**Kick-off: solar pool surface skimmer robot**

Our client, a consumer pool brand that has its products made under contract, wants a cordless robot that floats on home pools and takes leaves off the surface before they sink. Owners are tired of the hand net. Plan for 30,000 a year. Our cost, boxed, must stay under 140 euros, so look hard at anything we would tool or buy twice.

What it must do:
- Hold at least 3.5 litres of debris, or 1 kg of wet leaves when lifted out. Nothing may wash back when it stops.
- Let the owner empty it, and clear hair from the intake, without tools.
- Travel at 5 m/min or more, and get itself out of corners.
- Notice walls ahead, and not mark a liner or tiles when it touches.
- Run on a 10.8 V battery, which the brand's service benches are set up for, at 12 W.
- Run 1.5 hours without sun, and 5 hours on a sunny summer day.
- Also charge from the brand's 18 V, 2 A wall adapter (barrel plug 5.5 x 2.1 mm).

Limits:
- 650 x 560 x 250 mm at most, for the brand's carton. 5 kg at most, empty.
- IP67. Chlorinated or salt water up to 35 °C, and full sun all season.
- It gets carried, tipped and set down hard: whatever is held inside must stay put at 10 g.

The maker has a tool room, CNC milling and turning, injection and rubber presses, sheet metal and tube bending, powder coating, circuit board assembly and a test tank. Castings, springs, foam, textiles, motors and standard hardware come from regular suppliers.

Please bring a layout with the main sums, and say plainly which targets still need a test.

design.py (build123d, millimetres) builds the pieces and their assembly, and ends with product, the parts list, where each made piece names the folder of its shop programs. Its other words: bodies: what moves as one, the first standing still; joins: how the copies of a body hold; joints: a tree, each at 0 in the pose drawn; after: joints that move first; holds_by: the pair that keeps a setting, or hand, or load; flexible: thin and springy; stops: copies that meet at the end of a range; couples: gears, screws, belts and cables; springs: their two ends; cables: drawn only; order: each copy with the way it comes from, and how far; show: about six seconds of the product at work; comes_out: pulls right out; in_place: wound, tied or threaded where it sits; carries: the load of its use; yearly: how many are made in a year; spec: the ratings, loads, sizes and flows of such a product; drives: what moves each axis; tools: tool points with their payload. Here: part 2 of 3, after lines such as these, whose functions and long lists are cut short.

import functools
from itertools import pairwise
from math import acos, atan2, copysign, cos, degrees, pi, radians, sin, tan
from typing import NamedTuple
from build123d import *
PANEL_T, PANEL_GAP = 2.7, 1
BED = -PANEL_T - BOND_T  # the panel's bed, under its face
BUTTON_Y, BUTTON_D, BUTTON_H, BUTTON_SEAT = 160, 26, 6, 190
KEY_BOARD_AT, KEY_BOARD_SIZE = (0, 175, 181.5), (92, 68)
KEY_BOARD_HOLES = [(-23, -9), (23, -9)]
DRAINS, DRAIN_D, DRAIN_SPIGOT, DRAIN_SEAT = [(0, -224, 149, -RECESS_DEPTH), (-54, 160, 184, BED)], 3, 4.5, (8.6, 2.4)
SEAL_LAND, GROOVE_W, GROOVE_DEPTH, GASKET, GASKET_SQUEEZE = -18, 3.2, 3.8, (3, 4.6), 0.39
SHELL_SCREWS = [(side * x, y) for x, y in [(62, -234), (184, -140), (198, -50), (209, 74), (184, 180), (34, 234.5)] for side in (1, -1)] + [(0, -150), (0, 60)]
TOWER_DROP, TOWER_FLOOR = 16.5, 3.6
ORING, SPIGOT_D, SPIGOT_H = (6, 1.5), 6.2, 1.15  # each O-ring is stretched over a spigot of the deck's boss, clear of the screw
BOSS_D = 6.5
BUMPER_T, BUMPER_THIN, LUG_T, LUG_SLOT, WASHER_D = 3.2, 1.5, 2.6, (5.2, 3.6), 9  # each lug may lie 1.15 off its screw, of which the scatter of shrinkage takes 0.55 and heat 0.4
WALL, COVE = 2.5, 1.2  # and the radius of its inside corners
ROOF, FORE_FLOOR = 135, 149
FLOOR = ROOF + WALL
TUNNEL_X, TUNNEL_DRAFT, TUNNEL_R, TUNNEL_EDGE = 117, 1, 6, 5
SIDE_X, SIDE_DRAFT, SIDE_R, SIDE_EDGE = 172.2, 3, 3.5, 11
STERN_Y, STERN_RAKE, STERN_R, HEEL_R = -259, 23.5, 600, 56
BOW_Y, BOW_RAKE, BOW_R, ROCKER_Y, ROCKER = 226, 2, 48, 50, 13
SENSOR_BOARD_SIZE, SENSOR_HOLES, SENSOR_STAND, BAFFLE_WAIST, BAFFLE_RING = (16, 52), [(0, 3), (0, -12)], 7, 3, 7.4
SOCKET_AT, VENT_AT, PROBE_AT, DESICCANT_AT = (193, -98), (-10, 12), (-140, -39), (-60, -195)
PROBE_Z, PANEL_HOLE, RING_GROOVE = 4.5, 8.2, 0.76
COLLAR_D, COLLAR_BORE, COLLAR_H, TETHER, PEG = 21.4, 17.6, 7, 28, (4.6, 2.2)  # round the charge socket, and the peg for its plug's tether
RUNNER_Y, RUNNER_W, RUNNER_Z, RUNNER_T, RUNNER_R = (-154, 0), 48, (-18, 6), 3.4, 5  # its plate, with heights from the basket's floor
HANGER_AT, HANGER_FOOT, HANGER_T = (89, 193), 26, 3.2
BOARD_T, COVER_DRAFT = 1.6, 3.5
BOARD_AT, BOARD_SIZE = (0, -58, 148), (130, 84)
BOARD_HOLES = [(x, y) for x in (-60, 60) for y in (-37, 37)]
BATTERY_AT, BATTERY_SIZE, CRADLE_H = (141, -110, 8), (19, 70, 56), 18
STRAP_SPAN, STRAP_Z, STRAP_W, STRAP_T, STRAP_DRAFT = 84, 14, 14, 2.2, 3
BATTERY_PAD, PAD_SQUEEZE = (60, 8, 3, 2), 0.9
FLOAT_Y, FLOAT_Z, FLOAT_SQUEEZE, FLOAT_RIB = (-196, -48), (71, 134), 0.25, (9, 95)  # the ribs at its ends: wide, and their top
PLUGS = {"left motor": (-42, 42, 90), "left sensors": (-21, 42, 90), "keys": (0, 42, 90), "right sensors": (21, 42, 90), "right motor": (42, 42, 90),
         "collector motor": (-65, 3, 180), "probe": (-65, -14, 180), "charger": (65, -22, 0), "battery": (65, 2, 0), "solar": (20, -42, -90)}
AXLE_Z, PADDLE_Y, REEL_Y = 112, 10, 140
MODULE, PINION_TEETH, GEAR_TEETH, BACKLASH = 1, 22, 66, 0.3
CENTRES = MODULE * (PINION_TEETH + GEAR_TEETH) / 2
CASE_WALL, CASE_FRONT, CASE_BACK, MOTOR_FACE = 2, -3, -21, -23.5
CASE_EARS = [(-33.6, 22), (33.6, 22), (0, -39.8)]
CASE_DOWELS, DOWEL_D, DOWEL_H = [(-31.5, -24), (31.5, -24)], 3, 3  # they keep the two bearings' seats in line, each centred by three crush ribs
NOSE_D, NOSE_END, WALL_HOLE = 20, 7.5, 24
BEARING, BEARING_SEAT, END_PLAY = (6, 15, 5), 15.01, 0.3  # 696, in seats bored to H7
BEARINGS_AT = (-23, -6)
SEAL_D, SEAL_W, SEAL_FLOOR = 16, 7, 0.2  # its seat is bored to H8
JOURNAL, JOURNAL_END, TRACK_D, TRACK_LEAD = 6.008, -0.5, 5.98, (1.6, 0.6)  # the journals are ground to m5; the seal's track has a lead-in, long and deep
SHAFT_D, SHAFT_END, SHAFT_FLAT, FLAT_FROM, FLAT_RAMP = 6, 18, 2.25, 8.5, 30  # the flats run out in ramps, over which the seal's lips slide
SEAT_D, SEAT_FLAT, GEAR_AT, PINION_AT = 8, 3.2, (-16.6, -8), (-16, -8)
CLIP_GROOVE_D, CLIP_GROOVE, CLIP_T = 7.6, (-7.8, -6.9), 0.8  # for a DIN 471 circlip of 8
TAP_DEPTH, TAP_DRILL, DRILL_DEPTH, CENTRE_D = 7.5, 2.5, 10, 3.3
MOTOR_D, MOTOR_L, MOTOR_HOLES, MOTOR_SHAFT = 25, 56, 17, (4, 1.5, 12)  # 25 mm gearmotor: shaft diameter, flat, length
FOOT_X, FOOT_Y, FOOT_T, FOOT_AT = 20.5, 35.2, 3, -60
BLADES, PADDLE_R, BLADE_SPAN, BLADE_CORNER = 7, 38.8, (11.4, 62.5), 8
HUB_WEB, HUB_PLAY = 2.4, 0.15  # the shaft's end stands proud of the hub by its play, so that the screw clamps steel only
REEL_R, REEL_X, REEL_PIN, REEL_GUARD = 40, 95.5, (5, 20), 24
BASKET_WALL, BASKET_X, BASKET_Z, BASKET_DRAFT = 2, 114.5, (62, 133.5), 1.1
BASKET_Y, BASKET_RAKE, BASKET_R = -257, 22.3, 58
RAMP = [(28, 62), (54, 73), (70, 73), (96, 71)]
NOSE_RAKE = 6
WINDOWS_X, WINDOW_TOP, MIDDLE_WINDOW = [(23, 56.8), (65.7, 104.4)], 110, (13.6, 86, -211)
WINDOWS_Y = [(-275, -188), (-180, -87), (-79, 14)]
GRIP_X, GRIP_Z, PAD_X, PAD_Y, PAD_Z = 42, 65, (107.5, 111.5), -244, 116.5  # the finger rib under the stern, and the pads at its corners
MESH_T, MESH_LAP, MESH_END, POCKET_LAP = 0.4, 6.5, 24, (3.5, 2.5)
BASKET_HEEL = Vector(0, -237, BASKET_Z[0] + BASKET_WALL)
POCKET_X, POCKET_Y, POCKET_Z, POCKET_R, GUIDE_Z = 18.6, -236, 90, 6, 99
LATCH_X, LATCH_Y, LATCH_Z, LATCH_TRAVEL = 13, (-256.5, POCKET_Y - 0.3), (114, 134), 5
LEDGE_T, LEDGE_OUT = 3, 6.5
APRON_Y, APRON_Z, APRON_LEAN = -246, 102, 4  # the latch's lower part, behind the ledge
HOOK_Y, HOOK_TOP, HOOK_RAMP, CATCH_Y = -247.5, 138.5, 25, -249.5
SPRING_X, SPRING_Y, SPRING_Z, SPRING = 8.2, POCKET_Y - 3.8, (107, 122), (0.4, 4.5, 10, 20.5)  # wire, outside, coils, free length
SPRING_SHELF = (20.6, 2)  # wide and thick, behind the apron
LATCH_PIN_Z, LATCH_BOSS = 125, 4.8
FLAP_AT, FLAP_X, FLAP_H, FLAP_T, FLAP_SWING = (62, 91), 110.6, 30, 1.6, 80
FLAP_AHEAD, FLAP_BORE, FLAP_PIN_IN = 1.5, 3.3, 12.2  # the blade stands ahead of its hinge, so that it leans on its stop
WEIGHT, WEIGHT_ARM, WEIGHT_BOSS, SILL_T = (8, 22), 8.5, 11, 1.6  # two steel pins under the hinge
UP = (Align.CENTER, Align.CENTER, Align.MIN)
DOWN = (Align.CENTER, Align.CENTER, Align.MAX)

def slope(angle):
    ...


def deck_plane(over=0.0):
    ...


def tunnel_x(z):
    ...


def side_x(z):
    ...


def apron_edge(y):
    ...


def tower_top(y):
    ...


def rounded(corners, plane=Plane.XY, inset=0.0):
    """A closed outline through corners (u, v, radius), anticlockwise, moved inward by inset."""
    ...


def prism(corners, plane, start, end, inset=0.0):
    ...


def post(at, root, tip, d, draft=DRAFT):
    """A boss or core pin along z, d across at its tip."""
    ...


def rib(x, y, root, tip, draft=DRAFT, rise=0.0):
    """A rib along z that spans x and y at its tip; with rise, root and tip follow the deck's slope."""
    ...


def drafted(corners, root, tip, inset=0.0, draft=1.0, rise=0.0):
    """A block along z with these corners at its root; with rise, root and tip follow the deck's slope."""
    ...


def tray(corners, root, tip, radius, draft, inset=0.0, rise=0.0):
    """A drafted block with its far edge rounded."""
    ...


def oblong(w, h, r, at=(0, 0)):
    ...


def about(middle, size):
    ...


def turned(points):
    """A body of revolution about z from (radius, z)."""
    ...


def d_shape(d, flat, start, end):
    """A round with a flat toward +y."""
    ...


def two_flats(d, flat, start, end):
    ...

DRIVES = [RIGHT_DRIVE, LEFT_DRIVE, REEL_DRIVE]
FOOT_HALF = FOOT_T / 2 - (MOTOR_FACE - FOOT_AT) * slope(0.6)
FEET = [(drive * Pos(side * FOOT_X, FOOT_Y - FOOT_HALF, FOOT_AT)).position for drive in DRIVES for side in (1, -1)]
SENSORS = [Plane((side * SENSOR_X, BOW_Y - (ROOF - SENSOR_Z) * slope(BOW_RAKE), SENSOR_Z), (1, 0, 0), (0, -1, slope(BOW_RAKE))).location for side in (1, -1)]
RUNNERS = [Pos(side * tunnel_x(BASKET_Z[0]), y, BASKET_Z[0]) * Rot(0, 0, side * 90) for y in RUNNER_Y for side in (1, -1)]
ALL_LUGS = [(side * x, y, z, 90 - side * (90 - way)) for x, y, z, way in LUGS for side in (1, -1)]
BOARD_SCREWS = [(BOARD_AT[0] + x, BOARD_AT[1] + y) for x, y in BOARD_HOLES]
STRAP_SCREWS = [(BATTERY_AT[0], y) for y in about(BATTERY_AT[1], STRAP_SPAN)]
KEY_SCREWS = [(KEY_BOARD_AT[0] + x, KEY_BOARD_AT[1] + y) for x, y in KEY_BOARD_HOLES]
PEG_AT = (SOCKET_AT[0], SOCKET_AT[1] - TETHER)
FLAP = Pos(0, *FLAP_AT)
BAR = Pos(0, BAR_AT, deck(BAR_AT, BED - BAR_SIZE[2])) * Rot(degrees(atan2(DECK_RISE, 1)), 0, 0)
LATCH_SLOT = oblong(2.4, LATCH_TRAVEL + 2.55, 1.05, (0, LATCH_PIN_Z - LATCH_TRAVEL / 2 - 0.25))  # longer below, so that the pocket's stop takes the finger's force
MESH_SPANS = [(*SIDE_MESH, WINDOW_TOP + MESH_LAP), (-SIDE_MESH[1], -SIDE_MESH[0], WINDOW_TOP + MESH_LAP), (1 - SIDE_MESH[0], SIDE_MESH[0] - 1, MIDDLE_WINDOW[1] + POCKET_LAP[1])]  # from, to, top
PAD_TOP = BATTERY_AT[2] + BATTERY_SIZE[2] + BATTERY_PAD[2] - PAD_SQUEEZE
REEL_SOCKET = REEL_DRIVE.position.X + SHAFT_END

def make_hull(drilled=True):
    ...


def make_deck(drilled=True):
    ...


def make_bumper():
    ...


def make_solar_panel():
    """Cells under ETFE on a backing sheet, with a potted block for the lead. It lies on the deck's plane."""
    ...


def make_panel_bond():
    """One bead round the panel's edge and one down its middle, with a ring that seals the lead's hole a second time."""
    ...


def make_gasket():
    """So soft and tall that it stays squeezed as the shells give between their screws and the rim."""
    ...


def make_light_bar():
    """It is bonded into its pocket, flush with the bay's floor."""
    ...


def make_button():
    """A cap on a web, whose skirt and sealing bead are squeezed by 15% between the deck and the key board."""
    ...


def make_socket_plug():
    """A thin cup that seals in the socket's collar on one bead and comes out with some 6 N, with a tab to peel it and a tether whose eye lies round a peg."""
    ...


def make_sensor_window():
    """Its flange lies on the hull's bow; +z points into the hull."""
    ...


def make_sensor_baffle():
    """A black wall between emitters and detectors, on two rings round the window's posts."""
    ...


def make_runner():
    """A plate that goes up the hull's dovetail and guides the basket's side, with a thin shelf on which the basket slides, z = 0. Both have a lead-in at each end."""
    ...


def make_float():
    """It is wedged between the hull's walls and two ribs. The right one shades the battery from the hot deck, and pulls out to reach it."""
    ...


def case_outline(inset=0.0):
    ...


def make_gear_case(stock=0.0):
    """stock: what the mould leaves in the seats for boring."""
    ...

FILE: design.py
def make_motor_bracket(stock=0.0):
    """It closes the gear case, carries the motor and the rear bearing, and stands on two feet."""
    seat, mouth, outer, tail = BEARINGS_AT[0] - END_PLAY, BEARINGS_AT[0] + BEARING[2] + 0.3, BEARING_SEAT / 2, FOOT_AT - 5
    with BuildPart() as bracket:
        with BuildSketch(Plane.XY.offset(MOTOR_FACE)):
            add(case_outline())
            with Locations(*CASE_EARS, *CASE_DOWELS):
                Circle(BOSS_D / 2 + 0.3)
            with Locations((0, FOOT_Y + 6)):
                RectangleRounded(2 * FOOT_X + 12, 20, 3)
        extrude(amount=CASE_BACK - MOTOR_FACE)
        extrude(Pos(0, 0, CASE_BACK) * (case_outline(CASE_WALL + 0.15) - case_outline(CASE_WALL + 1.35)), 1.5, (0, 0, 1))  # the pilot lip
        crush = [Rot(0, 0, turn) * post((DOWEL_D / 2 - 0.26, 0), 0, DOWEL_H, 0.6, 0) for turn in (0, 120, 240)]
        add([Pos(*at, CASE_BACK - 1) * part for at in CASE_DOWELS for part in (dowel(DOWEL_D - 0.25, DOWEL_H + 1), *crush)])
        add(turned([(0, seat - 2.1), (9.4, seat - 2.1), (9.5, seat + 2.1), (9.4, mouth), (0, mouth)]))
        add(turned([(0, seat - 0.6), (6, seat - 0.6), (6, seat), (outer - stock, seat), (outer - stock, mouth - 0.5 - stock), (outer + 0.5, mouth), (0, mouth)]), mode=Mode.SUBTRACT)
        for side in (1, -1):
            foot = [(13.4, FOOT_Y - FOOT_T / 2), (FOOT_X + 5, FOOT_Y - FOOT_T / 2), (FOOT_X + 5, FOOT_Y + FOOT_T / 2), (13.4, FOOT_Y + FOOT_T / 2)]
            add(drafted([(side * x, y) for x, y in foot][::side], MOTOR_FACE, tail, draft=0.6))
            fillet([edge for edge in bracket.edges(Select.LAST).filter_by(Axis.X) if abs(edge.center().Z - MOTOR_FACE) < 0.01 and abs(edge.center().Y - FOOT_Y) < FOOT_T], 1.2)
            add(Solid.make_loft([Wire.make_polygon([(side * x, y, z) for x, y in [(15.2 - w, FOOT_Y), (15.2 + w, FOOT_Y), (15.2 + w, FOOT_Y + h), (15.2 - w, FOOT_Y + h)]]) for z, w, h in [(MOTOR_FACE, 1.1, 15), (tail + 1, 0.65, 2)]], ruled=True))  # the gusset
        with BuildSketch(Plane.XZ.offset(-FOOT_Y)):
            with Locations((-FOOT_X, FOOT_AT), (FOOT_X, FOOT_AT)):
                Circle(1.7)
        extrude(amount=3, both=True, mode=Mode.SUBTRACT)
        with BuildSketch(Plane.XY.offset(MOTOR_FACE)):
            with Locations(*CASE_EARS, (-MOTOR_HOLES / 2, CENTRES), (MOTOR_HOLES / 2, CENTRES)):
                Circle(1.65)
            with Locations((0, CENTRES)):
                Circle(3.55)  # the gearmotor's 7 mm boss
        extrude(amount=CASE_BACK - MOTOR_FACE, mode=Mode.SUBTRACT)
    return bracket.part


def teeth(count, phase):
    """An involute outline of 20 degrees, with a tooth on the angle phase."""
    pitch = MODULE * count / 2
    base, tip, root = pitch * cos(radians(20)), pitch + MODULE, pitch - 1.25 * MODULE
    involute = lambda r: tan(acos(min(base / r, 1))) - acos(min(base / r, 1))
    half = lambda r: (pi * MODULE - BACKLASH) / (4 * pitch) + involute(pitch) - involute(r)
    at = lambda r, k, side: Vector(r, 0).rotate(Axis.Z, phase + k * 360 / count + side * degrees(half(r)))
    start, edges = max(base, root), []
    for k in range(count):
        edges += [Edge.make_three_point_arc(at(start, k, side), at(pitch, k, side), at(tip, k, side)) for side in (-1, 1)]
        edges += [Edge.make_line(at(tip, k, -1), at(tip, k, 1)), Edge.make_line(at(root, k, 1), at(root, k + 1, -1))]
        edges += [Edge.make_line(at(root, k, side), at(start, k, side)) for side in (-1, 1) if start > root]
    return Face(Wire(edges))


def make_gear():
    (back, front), rim = GEAR_AT, MODULE * (GEAR_TEETH / 2 - 3.8)
    with BuildPart() as gear:
        extrude(Pos(0, 0, back + 1.1) * teeth(GEAR_TEETH, 90 + 180 / GEAR_TEETH), 7, (0, 0, 1))
        add([turned([(6.3, z), (rim, z), (rim - 0.2, z + 2.4 * way), (6.3, z + 2.4 * way)]) for z, way in [(back + 1.1, 1), (back + 8.1, -1)]], mode=Mode.SUBTRACT)
        add(turned([(0, back), (6.3, back), (6.5, back + 4.6), (6.3, front), (0, front)]))
        add([d_shape(SEAT_D + 0.1, SEAT_FLAT + 0.05, back, front), Solid.make_cone(SEAT_D / 2 + 0.3, SEAT_FLAT - 0.3, 1, Plane.XY.offset(back))], mode=Mode.SUBTRACT)
    return gear.part


def make_pinion():
    """On the motor's axis. Its hub reaches from bracket to case, so that it can't walk off the flat."""
    (d, flat, _), (back, front) = MOTOR_SHAFT, PINION_AT
    with BuildPart() as pinion:
        extrude(Pos(0, 0, back) * teeth(PINION_TEETH, -90), front - back, (0, 0, 1))
        add(turned([(4, front), (7.3, front), (7.1, back + 2.2), (4.2, back + 2.2)]), mode=Mode.SUBTRACT)
        add([post((0, 0), back, CASE_BACK + 0.5, 8.2), post((0, 0), front - 1, CASE_FRONT - CASE_WALL - 0.5, 7.4)])
        add(post((0, 0), CASE_FRONT, MOTOR_FACE + MOTOR_SHAFT[2] + 0.5, d + 0.4), mode=Mode.SUBTRACT)
        add([d_shape(d - 0.04, flat - 0.02, CASE_BACK, front), Solid.make_cone(d / 2 + 0.3, flat - 0.2, 0.8, Plane.XY.offset(CASE_BACK + 0.5))], mode=Mode.SUBTRACT)
    return pinion.part


def make_shaft():
    start, seat = BEARINGS_AT[0], (BEARINGS_AT[0] + BEARING[2], BEARINGS_AT[1])
    r, journal, big = TRACK_D / 2, JOURNAL / 2, SEAT_D / 2
    with BuildPart() as shaft:
        with BuildSketch(Plane.XZ):
            Polygon((0, start), (journal - 0.4, start), (journal, start + 0.4), (journal, seat[0]), (big, seat[0]), (big, CLIP_GROOVE[0]), *[(CLIP_GROOVE_D / 2, z) for z in CLIP_GROOVE], (big, CLIP_GROOVE[1]),
                    (big, seat[1] - 0.3), (big - 0.3, seat[1]), (journal, seat[1]), (journal, JOURNAL_END), (r, JOURNAL_END + 0.5), (r, SHAFT_END - TRACK_LEAD[0]), (r - TRACK_LEAD[1], SHAFT_END), (0, SHAFT_END), align=None)
        revolve(axis=Axis.Z)
        with Locations((0, SEAT_FLAT, GEAR_AT[0])):
            Box(10, 2, 11, align=(Align.CENTER, Align.MIN, Align.MIN), mode=Mode.SUBTRACT)  # one flat for the gear, two for the wheel
        flat = prism([(SHAFT_FLAT + 1, FLAT_FROM - 1 / slope(FLAT_RAMP)), (SHAFT_FLAT + 1, SHAFT_END + 1), (SHAFT_FLAT, SHAFT_END + 1), (SHAFT_FLAT, FLAT_FROM)], Plane.YZ, -5, 5)
        add([flat, flat.rotate(Axis.Z, 180)], mode=Mode.SUBTRACT)
        add(turned([(0, SHAFT_END), (CENTRE_D / 2, SHAFT_END), (1.5, SHAFT_END - (CENTRE_D / 2 - 1.5) / slope(30)), (1.5, SHAFT_END - TAP_DEPTH), (TAP_DRILL / 2, SHAFT_END - TAP_DEPTH),
                    (TAP_DRILL / 2, SHAFT_END - DRILL_DEPTH), (0, SHAFT_END - DRILL_DEPTH - TAP_DRILL / 2 / slope(59))]), mode=Mode.SUBTRACT)  # M3
    return shaft.part


def make_grommet():
    hole, bore = WALL_HOLE / 2 + 0.05, NOSE_D / 2 - 0.45
    with BuildPart() as grommet:
        with BuildSketch(Plane.XZ):
            Polygon((bore + 0.8, -2), (hole + 0.4, -2), (hole + 1.3, -1), (hole + 1.3, 0), (hole, 0), (hole, WALL), (hole + 2, WALL), (hole + 2, WALL + 0.8), (hole + 0.5, WALL + 1.5), (bore, WALL + 1.5), (bore, -0.8), align=None)
        revolve(axis=Axis.Z)
    return grommet.part


def make_paddle():
    (inner, outer), floor = BLADE_SPAN, SHAFT_END - HUB_PLAY
    widest, mouth = inner + BLADE_CORNER, FLAT_FROM + 0.1
    with BuildPart() as paddle:
        blade = prism([(11, inner), (PADDLE_R - 0.1, inner, BLADE_CORNER - 0.2), (PADDLE_R, widest), (PADDLE_R - 0.5, outer, BLADE_CORNER), (10.6, outer)], Plane.XZ, -2, 2)
        blade &= prism([(-1.2, inner - 1), (1.2, inner - 1), (1.3, widest), (0.85, outer + 1), (-0.85, outer + 1), (-1.3, widest)], Plane.YZ, 0, 50)
        add([blade.rotate(Axis.Z, -90 + k * 360 / BLADES) for k in range(BLADES)])
        # the hub: a shroud over the drive's nose, the shaft's socket, and a well for the screw
        add(turned([(0, 6), (12, 6), (12.2, widest), (11.6, outer), (0, outer)]))
        add([turned([(10.6, 5), (10.3, floor - HUB_WEB), (5.4, floor - HUB_WEB), (5.2, mouth), (0, mouth), (0, 5)]), turned([(0, floor), (9.2, floor), (9.7, outer), (0, outer)])], mode=Mode.SUBTRACT)
        add([two_flats(SHAFT_D + 0.1, SHAFT_FLAT + 0.05, 8, floor + 1), Solid.make_cone(3.4, 2.2, 0.6, Plane.XY.offset(mouth))], mode=Mode.SUBTRACT)
    return paddle.part


def make_collector():
    """Four blades on a cross, along x."""
    socket = REEL_SOCKET - SHAFT_END + FLAT_FROM + 0.5
    along = lambda solid: solid.rotate(Axis.Y, 90).rotate(Axis.X, 90)
    outline = [(socket + 10, -4.5), (-REEL_X, -4.5), (0.5 - REEL_X, -REEL_R, 6), (REEL_X - 0.5, -REEL_R, 6), (REEL_X - 0.1, 0), (REEL_X - 0.5, REEL_R, 6), (0.5 - REEL_X, REEL_R, 6), (-REEL_X, 4.5), (socket + 10, 4.5)]
    with BuildPart() as reel:
        add(prism(outline, Plane.XY, -1.1, 1.1))
        add(prism(outline, Plane.XZ, -2, 2) & prism([(-1.35, 0), (-0.9, -REEL_R - 1), (0.9, -REEL_R - 1), (1.35, 0), (0.9, REEL_R + 1), (-0.9, REEL_R + 1)], Plane.YZ, -120, 120))
        for x in (-75, -25, 25, 75):  # stiffening discs
            add(Solid.make_cylinder(22, 4, Plane.YZ.offset(x - 2)) & prism([(x - 1.15, 0), (x - 0.9, -23), (x + 0.9, -23), (x + 1.15, 0), (x + 0.9, 23), (x - 0.9, 23)], Plane.XZ, -30, 30))
        add([along(turned([(0, socket), (5.3, socket), (5.3, REEL_SOCKET + 2), (0, REEL_SOCKET + 2)])), along(turned([(0, REEL_X - 13), (4.8, REEL_X - 13), (4.8, REEL_X), (0, REEL_X)]))])
        add(along(turned([(0, socket), (REEL_GUARD / 2, socket), (REEL_GUARD / 2, socket + 1.4), (0, socket + 2)])))  # it covers the seal's mouth against hair
        add([along(two_flats(SHAFT_D + 0.2, SHAFT_FLAT + 0.1, socket, REEL_SOCKET)), along(Solid.make_cone(3.6, 2.2, 1.2, Plane.XY.offset(socket))), along(post((0, 0), REEL_X, REEL_X - 11, REEL_PIN[0] - 0.04, 0))], mode=Mode.SUBTRACT)
    return reel.part


def make_hanger():
    """The collector's idle bearing, on its axis, with a slotted foot under the roof."""
    y, z, plate = HANGER_AT[1] - REEL_Y, ROOF - AXLE_Z, REEL_X + 2.5
    with BuildPart() as hanger:
        add(prism([(-7, -7, 6), (5, -7, 10), (y + HANGER_FOOT / 2, z - 9, 4), (y + HANGER_FOOT / 2, z), (y - HANGER_FOOT / 2, z), (-7, 6, 6)], Plane.YZ, plate, plate + HANGER_T))
        add(Solid.extrude_taper(Face(rounded(oblong(HANGER_FOOT, HANGER_T, 0, (y, z - HANGER_T / 2)), Plane.YZ.offset(plate))), Vector(HANGER_AT[0] - 6 - plate, 0, 0), 0.55))
        add(prism(oblong(30, 4.4, 2.1, (HANGER_AT[0] - 12.8, y)), Plane.XY, z - 4, z + 1), mode=Mode.SUBTRACT)
        add(turned([(0, REEL_X + 0.5), (4.9, REEL_X + 0.5), (5, plate + 1), (4.9, plate + 6), (0, plate + 6)]).rotate(Axis.Y, 90))
        add(turned([(0, REEL_X), (3.4, REEL_X), (REEL_PIN[0] / 2 + 0.12, REEL_X + 1.1), (REEL_PIN[0] / 2 + 0.12, plate + 7), (0, plate + 7)]).rotate(Axis.Y, 90), mode=Mode.SUBTRACT)
    return hanger.part


@functools.cache
def basket_bowl(wall):
    """The basket's floor and rear wall, which follows the stern's curve."""
    (floor, top), centre = BASKET_Z, BASKET_Y + STERN_R
    rear = lambda z: BASKET_Y + (top - z) * slope(BASKET_RAKE)
    side = rounded([(rear(top + 10), top + 10), (rear(floor), floor, BASKET_R), (centre - 150, floor), (centre - 150, top + 10)], Plane.YZ, wall)
    axis = Axis((0, centre, 0), (0, 0, 1))
    return Solid.revolve(Face(side.rotate(axis, -40)), 80, axis)


def basket_x(z):
    return BASKET_X - (BASKET_Z[1] - z) * slope(BASKET_DRAFT)


def basket_frame():
    (floor, top), (nose, lip), (hinge_y, hinge_z) = BASKET_Z, RAMP[-1], FLAP_AT
    ramp = [(-300, floor - 13), (2 * RAMP[0][0] - RAMP[1][0], floor - 13), (*RAMP[1], 10), (*RAMP[2], 10), (2 * nose - RAMP[2][0], 2 * lip - RAMP[2][1]), (130, 160), (-300, 160)]
    form = lambda wall: basket_bowl(wall) & prism([(-basket_x(40), 40), (basket_x(40), 40), (basket_x(160), 160), (-basket_x(160), 160)], Plane.XZ, -200, 300, wall) & prism(ramp, Plane.YZ, -130, 130, wall)
    window = lambda x0, x1, z, y: prism([(x0 - 0.5, floor - 5), (x1 + 0.5, floor - 5), (x1, z, 3), (x0, z, 3)], Plane.XZ, -y[1], -y[0])
    (half, high, grip), swing = MIDDLE_WINDOW, radians(FLAP_SWING)
    pocket = [(0.45 - POCKET_X, POCKET_Z, POCKET_R), (POCKET_X - 0.45, POCKET_Z, POCKET_R), (POCKET_X, top + 1), (-POCKET_X, top + 1)]
    with BuildPart() as basket:
        add(form(0) & prism([(-300, 40), (nose + 0.09 * (lip - 40), 40), (nose - NOSE_RAKE, top), (-300, top)], Plane.YZ, -130, 130))
        add(form(BASKET_WALL) - rib(about(0, 2 * POCKET_X + 3.4), (-280, POCKET_Y + 2), 77, top + 1, 0.55), mode=Mode.SUBTRACT)
        # the latch's pocket, with its guides, and behind the apron a shelf with the springs' pegs and the stop
        add(prism(pocket, Plane.XZ, 200, 280) & rib((-30, 30), (-290, POCKET_Y), top + 2, POCKET_Z - 1, 0.55), mode=Mode.SUBTRACT)
        add([rib((side * (LATCH_X + 0.7), side * (POCKET_X + 0.8)), (POCKET_Y - 5.8, POCKET_Y - 3), GUIDE_Z, top - 0.5, 0.55) & basket_bowl(0) for side in (1, -1)])
        add(rib(about(0, SPRING_SHELF[0]), (SPRING_Y - SPRING[1] / 2 - 0.2, POCKET_Y + 1), SPRING_Z[0] - SPRING_SHELF[1], SPRING_Z[0], 0.55))
        add([rib(about(x, 1.1), about(SPRING_Y, 3), SPRING_Z[0] - 1, SPRING_Z[0] + 8, 0.55) for x in (-SPRING_X, SPRING_X)])
        add(rib(about(0, 1.8), (SPRING_Y - 1.5, POCKET_Y + 1), SPRING_Z[0] - 1, LATCH_PIN_Z - LATCH_BOSS / 2 - LATCH_TRAVEL - 0.06, 0.55))
        add(prism(LATCH_SLOT, Plane.XZ, -POCKET_Y - 4, -POCKET_Y + 1), mode=Mode.SUBTRACT)
        # the windows, which leave a patch for the fingers behind the grip's rib
        patch = rib(about(0, 2 * GRIP_X), (grip, WINDOWS_Y[0][1] + 1), floor + 15, floor - 6, 0.55)
        add([window(*sorted((side * x0, side * x1)), WINDOW_TOP, y) - patch for x0, x1 in WINDOWS_X for side in (1, -1) for y in WINDOWS_Y], mode=Mode.SUBTRACT)
        add([window(-half, half, high, y) for y in [(WINDOWS_Y[0][0], grip), *WINDOWS_Y[1:]]], mode=Mode.SUBTRACT)
        add(rib(about(0, 2 * GRIP_X - 0.6), (grip + 0.3, grip + 2.3), GRIP_Z + 6, GRIP_Z) - basket_bowl(1))
        # finger pads at the corners
        add([rib([side * x for x in PAD_X], (PAD_Y, PAD_Y + 7), top - 1, PAD_Z) - basket_bowl(1) for side in (1, -1)])
        # the flap's bearings, and the sill under it: shut, the weights lie against its face; open, the blade lies on its top
        gap = WEIGHT_BOSS / 2 - FLAP_AHEAD + 0.12
        sill = hinge_z + (FLAP_AHEAD - FLAP_T / 2 + gap * cos(swing)) / sin(swing) - 0.02
        add(rib(about(0, 2 * basket_x(floor) - 1.8), (hinge_y - gap - SILL_T, hinge_y - gap), RAMP[1][1] + 1, sill, 0.55))
        add(Solid.make_cylinder(FLAP_BORE / 2, 240, Plane((-120, hinge_y, hinge_z), z_dir=(1, 0, 0))), mode=Mode.SUBTRACT)
    return basket.part


def make_basket():
    """The frame, less the room of the cloth where that runs on into the pocket's wall. Its origin is its heel, from which the frame shrinks along the cloth."""
    with BuildPart() as basket:
        add(basket_frame().translate(-BASKET_HEEL))
        add([mesh_panel(*span).translate(-BASKET_HEEL) for span in MESH_SPANS], mode=Mode.SUBTRACT)
    return basket.part

def mesh_outline(x0, x1, top):
    return Solid.make_box(x1 - x0, MESH_END + 300, top - 50, Plane((x0, -300, 50)))


def mesh_panel(x0, x1, top):
    """Polyester cloth of 400 microns on the frame's inner face."""
    with BuildPart() as cloth:
        add(basket_bowl(BASKET_WALL) - basket_bowl(BASKET_WALL + MESH_T))
        add(mesh_outline(x0, x1, top), mode=Mode.INTERSECT)
    return cloth.part


def make_right_mesh():
    return mesh_panel(*MESH_SPANS[0])


def make_left_mesh():
    return mesh_panel(*MESH_SPANS[1])


def make_middle_mesh():
    return mesh_panel(*MESH_SPANS[2])


def make_latch():
    """A slider, open behind, with a finger ledge and a ramped hook. Its tongues are 31 long, and the ledge stands 23 aft of them: 8 N frees it, and it can't cock under a friction of 0.6."""
    (face, back), (low, top) = LATCH_Y, LATCH_Z
    aft = lambda solid: solid.rotate(Axis.X, 90)  # z points aft
    side_wall, lip = LATCH_X - 2.2, face - LEDGE_OUT
    apron = prism([(APRON_Y - 1, APRON_Z + slope(APRON_LEAN)), (back + 1, apron_edge(back + 1)), (back + 1, top), (APRON_Y - 1, top)], Plane.YZ, -20, 20)
    ledge = [(face + 1, low + 0.3), (lip - 0.5, low + 0.45), (lip - 0.5, low + LEDGE_T), (face - 0.2, low + LEDGE_T + 0.2, 1.5), (face + 0.2, low + LEDGE_T + 3), (face + 1, low + LEDGE_T + 3)]
    with BuildPart() as latch:
        add([aft(rib(about(0, 2 * LATCH_X - 0.4), (low + 0.2, top - 0.2), -back, -face, 0.6)), aft(rib(about(0, 2 * LATCH_X - 0.5), (APRON_Z - 2, low + 1), -back, -APRON_Y, 0.6)) & apron])
        add([aft(rib(about(0, 2 * side_wall), (low + 2.2, top - 2.2), -back, -face - 2, 0.6)), aft(rib(about(0, 2 * side_wall), (APRON_Z - 2, low + 3), -back, -APRON_Y - 1.7, 0.6))], mode=Mode.SUBTRACT)
        add(prism(ledge[::-1], Plane.YZ, -20, 20) & prism([(0.65 - LATCH_X, lip, 4), (LATCH_X - 0.65, lip, 4), (LATCH_X - 0.5, face + 2), (0.5 - LATCH_X, face + 2)], Plane.XY, low, top))
        add([aft(rib((side * (LATCH_X - 1), side * (POCKET_X - 1.2)), (APRON_Z + 0.4, top - 0.4), -back, -back + 2.1, 0)) for side in (1, -1)])  # the tongues
        toe = HOOK_TOP - (back - HOOK_Y - 0.5) * slope(HOOK_RAMP)
        ramp = prism([(HOOK_Y - 1, top - 2), (back, top - 2), (back, toe), (HOOK_Y + 0.5, HOOK_TOP), (HOOK_Y - 1, HOOK_TOP)], Plane.YZ, -10, 10)
        add(rib((-9, 9), (HOOK_Y, back + 1), top - 1, HOOK_TOP + 1, 0.55) & ramp)  # the hook
        add([rib(about(x, 3), (HOOK_Y + 1.6, back + 1), HOOK_TOP + 1, top + 0.1) for x in (-5.5, 0, 5.5)], mode=Mode.SUBTRACT)
        # the springs' seats with their ribs, and the boss of the pin
        add([aft(rib(about(side * (SPRING_X - 3.4), 1.2), (SPRING_Z[1] + 0.4, top - 1.5), -face - 1, -back + 0.3, 0.6)) for side in (1, -1)])
        add([aft(rib((side * (SPRING_X - 3), side * (LATCH_X - 1)), (SPRING_Z[1] + 0.06, SPRING_Z[1] + 1.6), -face - 1, -back + 0.6, 0.6)) for side in (1, -1)])
        add([aft(rib(about(side * SPRING_X, 1.2), (low + 1.5, SPRING_Z[1] + 0.5), -face - 1, -APRON_Y - 1.5, 0.6)) for side in (1, -1)])
        add(aft(post((0, LATCH_PIN_Z), -face - 1, -back, LATCH_BOSS, 0.6)))
        add([aft(post((0, LATCH_PIN_Z), -back - 1, -back + 7, 1.96, 0)), aft(post((0, LATCH_PIN_Z), -back + 7, -face - 2, 1.3, 0.5))], mode=Mode.SUBTRACT)
    return latch.part


def make_spring():
    with BuildPart() as spring:
        with BuildSketch():
            Circle(SPRING[1] / 2)
            Circle(SPRING[1] / 2 - SPRING[0], mode=Mode.SUBTRACT)
        extrude(amount=SPRING_Z[1] - SPRING_Z[0])
    return spring.part


def make_flap():
    """A non-return weir, hinged on x. Its two weights shut it with 0.3 to 0.5 N mm in air and up to 1.4 under water; the collector's stream opens it with about 2.5."""
    along_x = lambda d, long, side, y, z=0: Solid.make_cylinder(d / 2, long, Plane((side * FLAP_X, y, z), z_dir=(-side, 0, 0)))
    boss = lambda d, long, side, z=0: Plane((side * FLAP_X, FLAP_AHEAD, z), z_dir=(-side, 0, 0)).location * turned([(0, 0), (d / 2, 0), (d / 2, long), (0, long + 0.4)])
    with BuildPart() as flap:
        add(prism([(-FLAP_X + 0.2, 0), (FLAP_X - 0.2, 0), (FLAP_X - 0.2, FLAP_H, 3), (-FLAP_X + 0.2, FLAP_H, 3)], Plane.XZ, *about(-FLAP_AHEAD, FLAP_T)))
        with BuildSketch(Plane.YZ), Locations((FLAP_AHEAD, 0)):
            Circle(1.9)
        extrude(amount=FLAP_X - 5, both=True)
        for side in (1, -1):
            add([boss(8, FLAP_PIN_IN + 2, side), boss(WEIGHT_BOSS, WEIGHT[1] + 1.4, side, -WEIGHT_ARM)])
            add([along_x(2.96, FLAP_PIN_IN, side, 0), along_x(WEIGHT[0] - 0.04, WEIGHT[1], side, FLAP_AHEAD, -WEIGHT_ARM)], mode=Mode.SUBTRACT)
    return flap.part


def pad(long, wide, thick, corner):
    with BuildPart() as sheet:
        with BuildSketch():
            RectangleRounded(long, wide, corner)
        extrude(amount=thick)
    return sheet.part


def make_battery_pad():
    return pad(*BATTERY_PAD)


def make_battery_strap():
    half, end, top = BATTERY_SIZE[1] / 2 + 0.4, STRAP_SPAN / 2 + 5, PAD_TOP - STRAP_Z
    right = [(half + 0.6, 0), (end, 0), (end, STRAP_T), (half + 0.6 + STRAP_T, STRAP_T, 0.8), (half + STRAP_T, top + STRAP_T, 3.2)]
    with BuildPart() as strap:
        add(prism([(-half, top, 1), (half, top, 1), *right, *[(-y, *rest) for y, *rest in right[::-1]]], Plane.YZ, -14, 14))
        add(drafted(oblong(STRAP_W, 2 * end - 0.4, 5), 0, top + 3, draft=STRAP_DRAFT), mode=Mode.INTERSECT)
        add([post((0, y), 3, -1, 3.3, 0) for y in about(0, STRAP_SPAN)], mode=Mode.SUBTRACT)
    return strap.part


def make_board_cover():
    """A drip cover; z = 0 is the board's upper face."""
    (long, wide), high = BOARD_SIZE, 16
    with BuildPart() as cover:
        add(tray(oblong(long + 10, wide + 10, 7), -4, high, 3, COVER_DRAFT))
        add(tray(oblong(long + 6.4, wide + 6.4, 5.2), -4, high - 1.8, 1.2, COVER_DRAFT), mode=Mode.SUBTRACT)
        add([post(at, high - 1, 0, 9.2) for at in BOARD_HOLES])
        add([turned([(0, -1), (1.65, -1), (1.65, 2), (3.1, 2), (3.3, high + 1), (0, high + 1)]).translate((*at, 0)) for at in BOARD_HOLES], mode=Mode.SUBTRACT)
        add([rib(x, y, -5, 11, 3) for x, y in [((-52, 52), (40, 50)), ((12, 28), (-50, -40)), ((60, 75), (-28, 10)), ((-75, -60), (-26, 26))]], mode=Mode.SUBTRACT)  # doors for the plugs
    return cover.part


def board(size, corner, holes, d):
    with BuildPart() as laminate:
        with BuildSketch():
            RectangleRounded(*size, corner)
            with Locations(*holes):
                Circle(d / 2, mode=Mode.SUBTRACT)
        extrude(amount=BOARD_T)
    return laminate.part


def make_main_board():
    return board(BOARD_SIZE, 3, BOARD_HOLES, 3.2)


def make_key_board():
    return board(KEY_BOARD_SIZE, 3, KEY_BOARD_HOLES, 3.2)


def make_sensor_board():
    return board(SENSOR_BOARD_SIZE, 6, SENSOR_HOLES, 2.7)


# Bought parts


def make_gearmotor():
    """Gearbox, motor and Hall encoder behind the face z = 0."""
    r = MOTOR_D / 2
    with BuildPart() as motor:
        add(turned([(2, 2.5), (3.5, 2.5), (3.5, 0), (r - 0.4, 0), (r, -0.4), (r, -19), (r - 0.3, -19), (r - 0.3, -50), (r - 0.8, -50), (r - 0.8, -MOTOR_L), (0, -MOTOR_L), (0, -6), (2, -6)]))
        add([post((x, 0), 0, -5, 3, 0) for x in about(0, MOTOR_HOLES)], mode=Mode.SUBTRACT)
    return motor.part


def make_gearmotor_shaft():
    d, flat, long = MOTOR_SHAFT
    with BuildPart() as shaft:
        add([turned([(0, -5.5), (d / 2 - 0.02, -5.5), (d / 2 - 0.02, 3), (0, 3)]), d_shape(d, flat, 3, long)])
    return shaft.part


def tube(bore, outside, high):
    with BuildPart() as part:
        with BuildSketch():
            Circle(outside / 2)
            Circle(bore / 2, mode=Mode.SUBTRACT)
        extrude(amount=high)
    return part.part


def make_inner_ring():
    return tube(BEARING[0], 8.9, BEARING[2])


def make_outer_ring():
    return tube(8.96, BEARING[1], BEARING[2])


def make_lip_seal():
    """Its sprung lip faces the water; grease lies between this and the second lip."""
    r, h, w = SHAFT_D / 2, (SEAL_D - SHAFT_D) / 2, SEAL_W
    shell = [(0.93, 0), (1, 0.1), (1, 0.9), (0.93, 1), (0.76, 1), (0.72, 0.95), (0.72, 0.28)]
    lip = [(0.3, 0.28), (0.25, 0.42), (0.3, 0.56), (0.3, 0.76), (0.36, 0.8), (0.36, 0.88), (0.3, 0.95), (0.23, 0.95), (0, 0.72), (0.205, 0.28), (0.18, 0.18), (0, 0.06), (0.03, 0)]
    return turned([(r + a * h, b * w) for a, b in shell] + [(r + a * w, b * w) for a, b in lip])


def pan_screw(d, long, head, high, point):
    tip = (0.1 * d, 0.8 * d) if point else (0.38 * d, 0.12 * d)
    with BuildPart() as screw:
        add(turned([(0, -long), (tip[0], -long), (d / 2, tip[1] - long), (d / 2, 0), (head / 2, 0), (head / 2, 0.55 * high), (0.32 * head, high), (0, high)]))
        with Locations((0, 0, high)):
            for turn in (0, 90):
                Box(0.5 * head, 0.12 * head, 1.1 * high, rotation=(0, 0, turn), mode=Mode.SUBTRACT)
    return screw.part


def tapping(d, long):
    return pan_screw(d, long, 1.89 * d, 0.83 * d, True)


def make_locked_screw(washer=7):
    """M3 x 8 with a captive spring washer and flat washer; z = 0 is the face that bears."""
    with BuildPart() as screw:
        add(pan_screw(3, 8, 5.6, 2.4, False).translate((0, 0, 1.3)))
        add(turned([(0, 0), (washer / 2, 0), (washer / 2, 0.5), (3.1, 0.5), (3.1, 1.3), (0, 1.3)]))
    return screw.part


def make_washer_screw():
    """2.9 x 9.5 with a captive large washer; z = 0 is the face that bears."""
    with BuildPart() as screw:
        add(tapping(2.9, 9.5).translate((0, 0, 1)))
        Cylinder(WASHER_D / 2, 1, align=UP)
    return screw.part


def make_circlip():
    inner, wide, lug, gap = CLIP_GROOVE_D / 2, 1.5, 3.2, 1.8
    with BuildPart() as clip:
        with BuildSketch():
            with Locations((0, 0.2 * wide)):
                Circle(inner + 0.8 * wide)
            Rectangle(gap + 4.8, inner + lug, align=(Align.CENTER, Align.MAX))
            Circle(inner + lug, mode=Mode.INTERSECT)
            Circle(inner, mode=Mode.SUBTRACT)
            Rectangle(gap, 2 * (inner + lug), align=(Align.CENTER, Align.MAX), mode=Mode.SUBTRACT)
            with Locations((-2.1, -5.4), (2.1, -5.4)):
                Circle(0.6, mode=Mode.SUBTRACT)
        extrude(amount=CLIP_T)
    return clip.part


def dowel(d, long):
    return turned([(0, 0), (0.4 * d, 0), (d / 2, 0.1 * d), (d / 2, long - 0.1 * d), (0.4 * d, long), (0, long)])


def make_thumb_screw():
    with BuildPart() as screw:
        Cylinder(8, 3.5, align=UP)
        chamfer(screw.edges(), 0.4)
        with Locations((0, 0, 1.75)), PolarLocations(8, 24):
            Box(0.6, 0.6, 3.5, rotation=(0, 0, 45), mode=Mode.SUBTRACT)
        Cylinder(2, 8, align=DOWN)
    return screw.part


def make_socket():
    return turned([(0, -13), (3.25, -13), (3.25, -8), (4, -8), (4, RING_GROOVE), (5.45, RING_GROOVE), (5.45, 0), (6.5, 0), (6.5, 2), (2.85, 2), (2.85, -7), (1, -7), (1, 1), (0, 1)])  # for a 5.5 x 2.1 barrel plug


def make_panel_nut():
    with BuildPart() as nut:
        with BuildSketch():
            RegularPolygon(6.5, 6, major_radius=False)
            Circle(4, mode=Mode.SUBTRACT)
        extrude(amount=4)
    return nut.part


def make_vent():
    return turned([(2, -8), (4, -8), (4, RING_GROOVE), (5.45, RING_GROOVE), (5.45, 0), (6.5, 0), (6.5, 3.5), (5.5, 4.5), (0, 4.5), (0, 2), (2, 2)])


def make_battery():
    with BuildPart() as pack:
        Box(*BATTERY_SIZE, align=UP)
        fillet(pack.edges().filter_by(Axis.Y), 8)
    return pack.part


def make_o_ring(bore, cord):
    return Solid.make_torus((bore + cord) / 2, cord / 2)


if __name__ == "__main__":
    FROM_BELOW, MOTOR = Rot(180, 0, 0), Pos(0, CENTRES, MOTOR_FACE)
    REEL = Pos(0, REEL_Y, AXLE_Z)
    case, bracket, gear, pinion, shaft, grommet, paddle = make_gear_case(), make_motor_bracket(), make_gear(), make_pinion(), make_shaft(), make_grommet(), make_paddle()
    motor, motor_shaft, inner_ring, outer_ring, lip_seal, o_ring = make_gearmotor(), make_gearmotor_shaft(), make_inner_ring(), make_outer_ring(), make_lip_seal(), make_o_ring(*ORING)
    runner, window, sensor_board, block, spring, nut = make_runner(), make_sensor_window(), make_sensor_board(), make_float(), make_spring(), make_panel_nut()
    shell_screw, screw, long_screw, small_screw = tapping(3.5, 13), tapping(2.9, 9.5), tapping(2.9, 13), tapping(2.2, 6.5)
    locked_screw, circlip, flap_pin, panel_ring, baffle = make_locked_screw(), make_circlip(), dowel(3, 16), make_o_ring(8, 1), make_sensor_baffle()
    hub_screw, washer_screw, weight = make_locked_screw(WASHER_D), make_washer_screw(), dowel(*WEIGHT)
    float_x = (tunnel_x(FLOAT_Z[1]) + side_x(FLOAT_Z[1])) / 2
    assembly = Compound(children=[
        Location() * make_hull(),  # Hull-1
        Location() * make_deck(),  # Deck-1
        Location() * make_bumper(),  # Bumper-1
        deck_plane(BED).location * make_panel_bond(),  # Panel bond-1
        deck_plane(-PANEL_T).location * make_solar_panel(),  # Solar panel-1
        deck_plane(SEAL_LAND - GROOVE_DEPTH - GASKET_SQUEEZE * GASKET[1] / 2).location * make_gasket(),  # Shell gasket-1
        *[Pos(*at, tower_top(at[1]) + SPIGOT_H / 2) * o_ring for at in SHELL_SCREWS],  # O-ring
        *[Pos(x, y, top - DRAIN_SEAT[1] + ORING[1] / 2) * o_ring for x, y, top, _ in DRAINS],  # O-ring
        *[Pos(*at, tower_top(at[1]) - TOWER_FLOOR) * FROM_BELOW * shell_screw for at in SHELL_SCREWS],  # Shell screw
        *[Pos(x, y, z) * FROM_BELOW * washer_screw for x, y, z, _ in ALL_LUGS],  # Bumper screw
        BAR * make_light_bar(),  # Light bar-1
        Pos(0, BUTTON_Y, BUTTON_SEAT) * make_button(),  # Button-1
        Pos(*KEY_BOARD_AT) * make_key_board(),  # Key board-1
        *[Pos(*at, KEY_BOARD_AT[2]) * FROM_BELOW * screw for at in KEY_SCREWS],  # Key board screw
        *[place * window for place in SENSORS],  # Sensor window
        *[place * baffle for place in SENSORS],  # Sensor baffle
        *[place * Pos(0, 0, SENSOR_STAND + BOARD_T) * Rot(0, 180, 0) * sensor_board for place in SENSORS],  # Sensor board
        *[place * Pos(*at, SENSOR_STAND + BOARD_T) * small_screw for place in SENSORS for at in SENSOR_HOLES],  # Sensor screw
        Pos(*BOARD_AT) * make_main_board(),  # Main board-1
        Pos(*BOARD_AT) * Pos(0, 0, BOARD_T) * make_board_cover(),  # Board cover-1
        *[Pos(*at, BOARD_AT[2] + BOARD_T + 2) * long_screw for at in BOARD_SCREWS],  # Board screw
        Pos(*BATTERY_AT[:2], PAD_TOP - BATTERY_PAD[2]) * Rot(0, 0, 90) * make_battery_pad(),  # Battery pad-1
        Pos(*BATTERY_AT) * make_battery(),  # Battery-1
        Pos(*BATTERY_AT[:2], STRAP_Z) * make_battery_strap(),  # Battery strap-1
        *[Pos(*at, STRAP_Z + STRAP_T) * screw for at in STRAP_SCREWS],  # Strap screw
        Pos(*SOCKET_AT, ROOF) * FROM_BELOW * make_socket(),  # Charge socket-1
        *[Pos(*at, FLOOR) * nut for at in (SOCKET_AT, VENT_AT)],  # Panel nut
        Pos(*SOCKET_AT, ROOF) * make_socket_plug(),  # Socket plug-1
        Pos(*VENT_AT, ROOF) * FROM_BELOW * make_vent(),  # Vent-1
        *[Pos(*at, ROOF - RING_GROOVE / 2) * panel_ring for at in (SOCKET_AT, VENT_AT)],  # Panel ring
        Pos(*PEG_AT, ROOF - COLLAR_H - PEG[1]) * FROM_BELOW * washer_screw,  # Tether screw-1
        Pos(*PROBE_AT, PROBE_Z) * dowel(4, 20),  # Water probe-1
        Pos(*DESICCANT_AT, FLOOR) * pad(50, 35, 6, 4),  # Desiccant-1
        *[Pos(side * float_x, sum(FLOAT_Y) / 2) * Rot(0, 0, 90 - 90 * side) * block for side in (1, -1)],  # Float
        *[place * runner for place in RUNNERS],  # Runner
        *[drive * Rot(lean, 0, 0) * grommet for drive, lean in zip(DRIVES, (SIDE_DRAFT, SIDE_DRAFT, TUNNEL_DRAFT))],  # Grommet
        *[drive * case for drive in DRIVES],  # Gear case
        *[drive * bracket for drive in DRIVES],  # Motor bracket
        *[drive * Pos(0, 0, SEAL_FLOOR) * lip_seal for drive in DRIVES],  # Lip seal
        *[drive * Pos(0, 0, z) * outer_ring for drive in DRIVES for z in BEARINGS_AT],  # Outer ring
        *[drive * Pos(0, 0, z) * inner_ring for drive in DRIVES for z in BEARINGS_AT],  # Inner ring
        *[drive * shaft for drive in DRIVES],  # Shaft
        *[drive * gear for drive in DRIVES],  # Gear
        *[drive * Pos(0, 0, CLIP_GROOVE[1] - CLIP_T) * circlip for drive in DRIVES],  # Circlip
        *[drive * Pos(0, CENTRES) * pinion for drive in DRIVES],  # Pinion
        *[drive * MOTOR * motor for drive in DRIVES],  # Gearmotor
        *[drive * MOTOR * motor_shaft for drive in DRIVES],  # Gearmotor shaft
        *[drive * Pos(x, CENTRES, CASE_BACK) * locked_screw for drive in DRIVES for x in about(0, MOTOR_HOLES)],  # Motor screw
        *[drive * Pos(*at, MOTOR_FACE) * FROM_BELOW * screw for drive in DRIVES for at in CASE_EARS],  # Case screw
        *[Pos(at) * Pos(0, 0, 2 * FOOT_HALF + 0.02) * screw for at in FEET],  # Foot screw
        *[drive * paddle for drive in DRIVES[:2]],  # Paddle
        *[drive * Pos(0, 0, SHAFT_END) * hub_screw for drive in DRIVES[:2]],  # Hub screw
        REEL * make_collector(),  # Collector-1
        REEL * Pos(REEL_X - 11) * Rot(0, 90, 0) * dowel(*REEL_PIN),  # Collector pin-1
        REEL * make_hanger(),  # Hanger-1
        Pos(*HANGER_AT, ROOF) * FROM_BELOW * turned([(2, 0), (2.5, 0), (2.5, -6), (2, -6)]),  # Insert-1
        Pos(*HANGER_AT, ROOF - HANGER_T) * FROM_BELOW * make_thumb_screw(),  # Thumb screw-1
        Pos(BASKET_HEEL) * make_basket(),  # Basket-1
        Location() * make_right_mesh(),  # Right mesh-1
        Location() * make_left_mesh(),  # Left mesh-1
        Location() * make_middle_mesh(),  # Middle mesh-1
        Location() * make_latch(),  # Latch-1
        Pos(0, LATCH_Y[1] - 7, LATCH_PIN_Z) * Rot(-90, 0, 0) * dowel(2, 10),  # Latch pin-1
        *[Pos(x, SPRING_Y, SPRING_Z[0]) * spring for x in (-SPRING_X, SPRING_X)],  # Latch spring
        FLAP * make_flap(),  # Flap-1
        *[FLAP * Pos(side * (FLAP_X - WEIGHT[1]), FLAP_AHEAD, -WEIGHT_ARM) * Rot(0, side * 90, 0) * weight for side in (1, -1)],  # Flap weight
        *[FLAP * Pos(side * (FLAP_X - FLAP_PIN_IN)) * Rot(0, side * 90, 0) * flap_pin for side in (1, -1)],  # Flap pin
    ])


def copies(name, last, first=1):
    return [f"{name}-{k}" for k in range(first, last + 1)]


def put(names, way, travel=40):
    return {"put": names.split(", ") if isinstance(names, str) else names, "from": list(way), "travel": travel}


def drive_steps(k, out):
    """Drive k is built on the bench, lowered into its hull and pushed through its grommet; out is the way that its shaft points along x."""
    front, back = (out, 0, 0), (-out, 0, 0)
    bearing = lambda n: [f"Outer ring-{n}", f"Inner ring-{n}"]
    return [
        {"group": f"rotor {k}", "steps": [{"put": [f"Shaft-{k}"]}, put(f"Gear-{k}", front), put(f"Circlip-{k}", front, 30), put(bearing(2 * k), front, 30), put(bearing(2 * k - 1), back, 10)]},
        {"group": f"bracket {k}", "steps": [{"put": [f"Motor bracket-{k}"]}, put(f"Gearmotor-{k}, Gearmotor shaft-{k}", back, 60), put(copies("Motor screw", 2 * k, 2 * k - 1), front, 10), put(f"Pinion-{k}", front, 15)]},
        {"group": f"drive {k}", "steps": [{"put": [f"Gear case-{k}"]}, put(f"Lip seal-{k}", front, 12), put(f"@rotor {k}", back, 45), put(f"@bracket {k}", back, 20), put(copies("Case screw", 3 * k, 3 * k - 2), back, 50)]},
        put(f"Grommet-{k}", front, 8),
        {"put": [f"@drive {k}"], "path": [[-out * 20.2, 0, 0], [0, 0, 130]]},
        put(copies("Foot screw", 2 * k, 2 * k - 1), ABOVE, 50),
    ]


def lead(d, plug, *points):
    """A lead from a plug of the main board through points (x, y, z, way)."""
    x, y, way = PLUGS[plug]
    start = [BOARD_AT[0] + x, BOARD_AT[1] + y, BOARD_AT[2] + BOARD_T + 2.6]
    return {"d": d, "finish": "black rubber", "through": [["hull", start, [round(cos(radians(way))), round(sin(radians(way))), 0]]] + [["hull", list(p[:3]), list(p[3])] for p in points]}


ABOVE, BELOW, FORE, AFT = (0, 0, 1), (0, 0, -1), (0, 1, 0), (0, -1, 0)
INBOARD = (0, -1, slope(BOW_RAKE))
WHEELS = {"right paddle": 1, "left paddle": 2, "collector": 3}
TAILS = [tuple((drive * Pos(0, CENTRES, MOTOR_FACE - MOTOR_L)).position) for drive in DRIVES]
MESHES = ["Right mesh-1", "Left mesh-1", "Middle mesh-1"]
BLACK, TURQUOISE, STEEL = "#17171b plastic", "#52bfc9 plastic", "stainless steel"
GEARMOTOR = "gear motor 25 mm, 12 V, 17:1, 350 rpm, 0.035 N m, 0.35 A (1.3 A stalled), with Hall encoder"
MADE = {
    "Hull": ("ASA", BLACK), "Deck": ("ASA", BLACK), "Bumper": ("PP", TURQUOISE), "Runner": ("ASA", BLACK), "Shell gasket": ("foam", "black foam"), "Light bar": ("PC", "#d8d8e0 plastic"), "Button": ("silicone", "#9a9aa0 rubber"),
    "Sensor window": ("PC", "#2a1216 plastic"), "Sensor baffle": ("ASA", BLACK), "Main board": ("FR4", "green"), "Key board": ("FR4", "green"), "Sensor board": ("FR4", "green"), "Board cover": ("ABS V0", "grey plastic"), "Battery pad": ("foam", "black foam"),
    "Battery strap": ("ABS V0", "grey plastic"), "Socket plug": ("silicone", "black rubber"), "Float": ("foam", "white foam"), "Grommet": ("rubber EPDM", "black rubber"), "Gear case": ("PP-GF30", "dark grey plastic"),
    "Motor bracket": ("PP-GF30", "dark grey plastic"), "Shaft": ("stainless steel 316", STEEL), "Gear": ("acetal (POM)", "white plastic"), "Pinion": ("PA6", "#e8e2d0 plastic"), "Paddle": ("PP", TURQUOISE), "Collector": ("PP", TURQUOISE),
    "Hanger": ("acetal (POM)", BLACK), "Basket": ("PP", BLACK), "Right mesh": ("fabric", "#b4b6c0 fabric"), "Left mesh": ("fabric", "#b4b6c0 fabric"), "Middle mesh": ("fabric", "#b4b6c0 fabric"), "Latch": ("acetal (POM)", BLACK),
    "Latch spring": ("stainless steel 304", STEEL), "Flap": ("PP", TURQUOISE),
}
STAINLESS = {
    "Shell screw": "TAPPING 3.5x13", "Key board screw": "TAPPING 2.9x9.5", "Strap screw": "TAPPING 2.9x9.5", "Case screw": "TAPPING 2.9x9.5", "Foot screw": "TAPPING 2.9x9.5", "Board screw": "TAPPING 2.9x13",
    "Sensor screw": "TAPPING 2.2x6.5", "Panel nut": "ISO4035 M8x1", "Outer ring": "BEARING 696", "Inner ring": "BEARING 696",
}
GROOVED_PINS = {"Collector pin": ("5 x 20", 3.1), "Flap pin": ("3 x 16", 0.9), "Flap weight": ("8 x 22", 8.7), "Latch pin": ("2 x 10", 0.25)}
LOCKED_SCREW = {"bought": "pan head screw M3 x 8 with captive spring and flat washers", "material": "stainless steel 316", "finish": STEEL, "grams": 1, "threads": [{"male": True, "d": 3, "pitch": 0.5, "from": [0, 0, 0], "to": [0, 0, -6.7]}]}
WASHER_SCREW = {"bought": "tapping screw 2.9 x 9.5 with captive washer 9, ISO 10510", "material": "stainless steel 316", "finish": STEEL, "grams": 1.1, "threads": [{"male": True, "d": 2.9, "pitch": -1.1, "from": [0, 0, 0], "to": [0, 0, -8.5]}]}

product = {
    "name": "Solar pool surface skimmer robot",
    "yearly": 30000,
    "pieces": {
        **{name: {"folder": name.lower().replace(" ", "_"), "material": material, "finish": finish} for name, (material, finish) in MADE.items()},
        **{name: {"bought": size, "material": "stainless steel 316", "finish": STEEL} for name, size in STAINLESS.items()},
        **{name: {"bought": f"grooved pin {size}, half length, ISO 8745", "material": "stainless steel 316", "finish": STEEL, "grams": grams} for name, (size, grams) in GROOVED_PINS.items()},
        "Motor screw": LOCKED_SCREW,
        "Hub screw": {**LOCKED_SCREW, "bought": "pan head screw M3 x 8 with captive spring washer, large washer 9 and locking patch", "grams": 1.1},
        "Bumper screw": WASHER_SCREW,
        "Tether screw": WASHER_SCREW,
        "Panel bond": {"bought": "neutral silicone sealant for solar panels, 30 Shore A, dispensed", "material": "sealant", "finish": "black rubber", "grams": 26},
        "Circlip": {"bought": "shaft circlip DIN 471 8 x 0.8, groove 7.6 x 0.9", "material": "stainless spring steel 301", "finish": STEEL, "grams": 0.24, "flexible": True},
        "O-ring": {"bought": "ORING 6x1.5", "material": "rubber EPDM"},
        "Panel ring": {"bought": "ORING 8x1", "material": "rubber EPDM"},
        "Insert": {"bought": "INSERT M4x6", "material": "stainless steel 316", "finish": STEEL},
        "Charge socket": {"bought": "DC barrel socket, panel 5.5 x 2.1, M8 x 1, sealed to IP67, 24 V 2 A", "material": "PA6", "finish": "black plastic", "grams": 3, "threads": [{"male": True, "d": 8, "pitch": 1, "from": [0, 0, 0], "to": [0, 0, -8]}]},
        "Thumb screw": {"bought": "knurled thumb screw M4 x 8, low, head 16 x 3.5, with locking patch", "material": "stainless steel 316", "finish": STEEL, "grams": 6, "threads": [{"male": True, "d": 4, "pitch": 0.7, "from": [0, 0, 0], "to": [0, 0, -8]}]},
        "Lip seal": {"bought": "rotary shaft seal 6 x 16 x 7, type AS with two lips, FKM, spring of stainless 316, greased", "material": "rubber FKM", "finish": "black rubber", "grams": 2.7},
        "Gearmotor": {"bought": GEARMOTOR, "material": "steel", "finish": "zinc steel", "grams": 92, "threads": [{"male": False, "d": 3, "pitch": 0.5, "from": [x, 0, 0], "to": [x, 0, -5]} for x in about(0, MOTOR_HOLES)]},
        "Gearmotor shaft": {"bought": GEARMOTOR, "material": "steel", "finish": "steel", "grams": 1.6},
        "Solar panel": {"bought": "solar laminate 18 V 24 W, ETFE face, cut to outline", "material": "laminate", "finish": "#626064 plastic", "grams": 550},
        "Battery": {"bought": "lithium-ion battery pack 3S 18650, 10.8 V 2.55 Ah, with protection board and thermistor", "material": "plastic", "finish": "blue plastic", "grams": 160},
        "Vent": {"bought": "membrane vent plug M8 x 1, IP68", "material": "PA6", "finish": "black plastic", "grams": 1, "threads": [{"male": True, "d": 8, "pitch": 1, "from": [0, 0, 0], "to": [0, 0, -8]}]},
        "Water probe": {"bought": "NTC temperature probe 10k in a stainless sleeve 4 x 20", "material": "stainless steel 316", "finish": STEEL, "grams": 2},
        "Desiccant": {"bought": "self-adhesive silica gel sachet, 10 g", "material": "paper", "finish": "white", "grams": 10},
    },
    "bodies": {
        "hull": ["Hull-1"],
        **{name: [f"Shaft-{k}", f"Gear-{k}", f"Circlip-{k}", *copies("Inner ring", 2 * k, 2 * k - 1)] + ([f"Paddle-{k}", f"Hub screw-{k}"] if k < 3 else ["Collector-1", "Collector pin-1"]) for name, k in WHEELS.items()},
        **{f"{name} pinion": [f"Gearmotor shaft-{k}", f"Pinion-{k}"] for name, k in WHEELS.items()},
        "basket": ["Basket-1", *MESHES, *copies("Latch spring", 2)],
        "latch": ["Latch-1", "Latch pin-1"],
        "flap": ["Flap-1", *copies("Flap weight", 2), *copies("Flap pin", 2)],
    },
    "joins": [
        *[[name, "Deck-1", "glue"] for name in ("Panel bond-1", "Light bar-1")],
        *[["Solar panel-1", name, "glue"] for name in ("Panel bond-1", "Deck-1")],  # the bead bonds it to the deck, on whose pips it lies
        ["Battery pad-1", "Battery strap-1", "glue"],  # it is self-adhesive
        *[[name, "Hull-1", "glue"] for name in (*copies("Sensor window", 2), "Water probe-1", "Desiccant-1")],
        *[[name, "Hull-1", "press"] for name in copies("Float", 2)],
        *[[name, "Hull-1", "glue"] for name in copies("Runner", 4)],  # by solvent cement, which takes shear only: the dovetail takes the peel
        *[[name, "Hull-1", "snap"] for name in copies("Grommet", 3)],
        ["Insert-1", "Hull-1", "press"],  # it is knurled and melted in
        ["Socket plug-1", "Hull-1", "press"],
        *[[a, b, "press"] for k in WHEELS.values() for a, b in [(f"Lip seal-{k}", f"Gear case-{k}"), (f"Inner ring-{2 * k}", f"Shaft-{k}"), (f"Inner ring-{2 * k - 1}", f"Shaft-{k}"), (f"Pinion-{k}", f"Gearmotor shaft-{k}")]],
        *[[f"Circlip-{k}", f"Shaft-{k}", "snap"] for k in WHEELS.values()],
        ["Collector pin-1", "Collector-1", "press"],
        ["Latch pin-1", "Latch-1", "press"],
        *[[name, "Flap-1", "press"] for name in (*copies("Flap weight", 2), *copies("Flap pin", 2))],
        *[["Basket-1", name, "overmould"] for name in MESHES],
    ],
    "joints": [
        *[{"name": name, "type": "hinge", "on": "hull", "moves": name, "at": list(DRIVES[k - 1].position), "axis": [-1, 0, 0]} for name, k in WHEELS.items()],
        *[{"name": f"{name} pinion", "type": "hinge", "on": "hull", "moves": f"{name} pinion", "at": list((DRIVES[k - 1] * Pos(0, CENTRES, MOTOR_FACE)).position), "axis": [-1, 0, 0]} for name, k in WHEELS.items()],
        {"name": "basket", "type": "slide", "on": "hull", "moves": "basket", "at": [0, RUNNER_Y[0], BASKET_Z[0]], "axis": list(AFT), "range": [0, 380], "comes_out": True, "after": {"latch": LATCH_TRAVEL}, "holds_by": ["Latch-1", "Hull-1"]},
        {"name": "latch", "type": "slide", "on": "basket", "moves": "latch", "at": [0, SPRING_Y, LATCH_PIN_Z], "axis": list(BELOW), "range": [0, LATCH_TRAVEL]},
        {"name": "flap", "type": "hinge", "on": "basket", "moves": "flap", "at": [0, *FLAP_AT], "axis": [1, 0, 0], "range": [0, FLAP_SWING], "holds_by": "load"},  # at rest, afloat or lifted out, it shuts, and its lip stands 16 above the water; the stream lays it up to 7 under
    ],
    "stops": [
        {"joint": "basket", "at": 0, "between": ["Basket-1", "Hull-1"]},
        {"joint": "latch", "at": 0, "between": ["Latch pin-1", "Basket-1"]},
        {"joint": "latch", "at": LATCH_TRAVEL, "between": ["Latch-1", "Basket-1"]},
        *[{"joint": "flap", "at": at, "between": ["Flap-1", "Basket-1"]} for at in (0, FLAP_SWING)],
    ],

    "couples": [{"follows": f"{name} pinion", "drive": name, "ratio": -GEAR_TEETH / PINION_TEETH, "between": [f"Pinion-{k}", f"Gear-{k}"]} for name, k in WHEELS.items()],
    "springs": [{"copy": f"Latch spring-{k}", "from": ["basket", [x, SPRING_Y, SPRING_Z[0]]], "to": ["latch", [x, SPRING_Y, SPRING_Z[1]]]} for k, x in ((1, -SPRING_X), (2, SPRING_X))],
    # On the battery's 10.8 V, through 3:1 at 90%: 100 rpm, 0.09 N m rated and 0.25 at the drivers' limit of 1 A.
    # It floats level, 105 deep; the blades dip 32, their tips run at 0.4 m/s, and it makes about 6.5 m/min.
    "drives": [{"joint": name, "by": [f"Gearmotor-{k}", f"Gearmotor shaft-{k}"], "rated": 0.09, "peak": 0.25, "speed": 600, "brake": False} for name, k in WHEELS.items()],
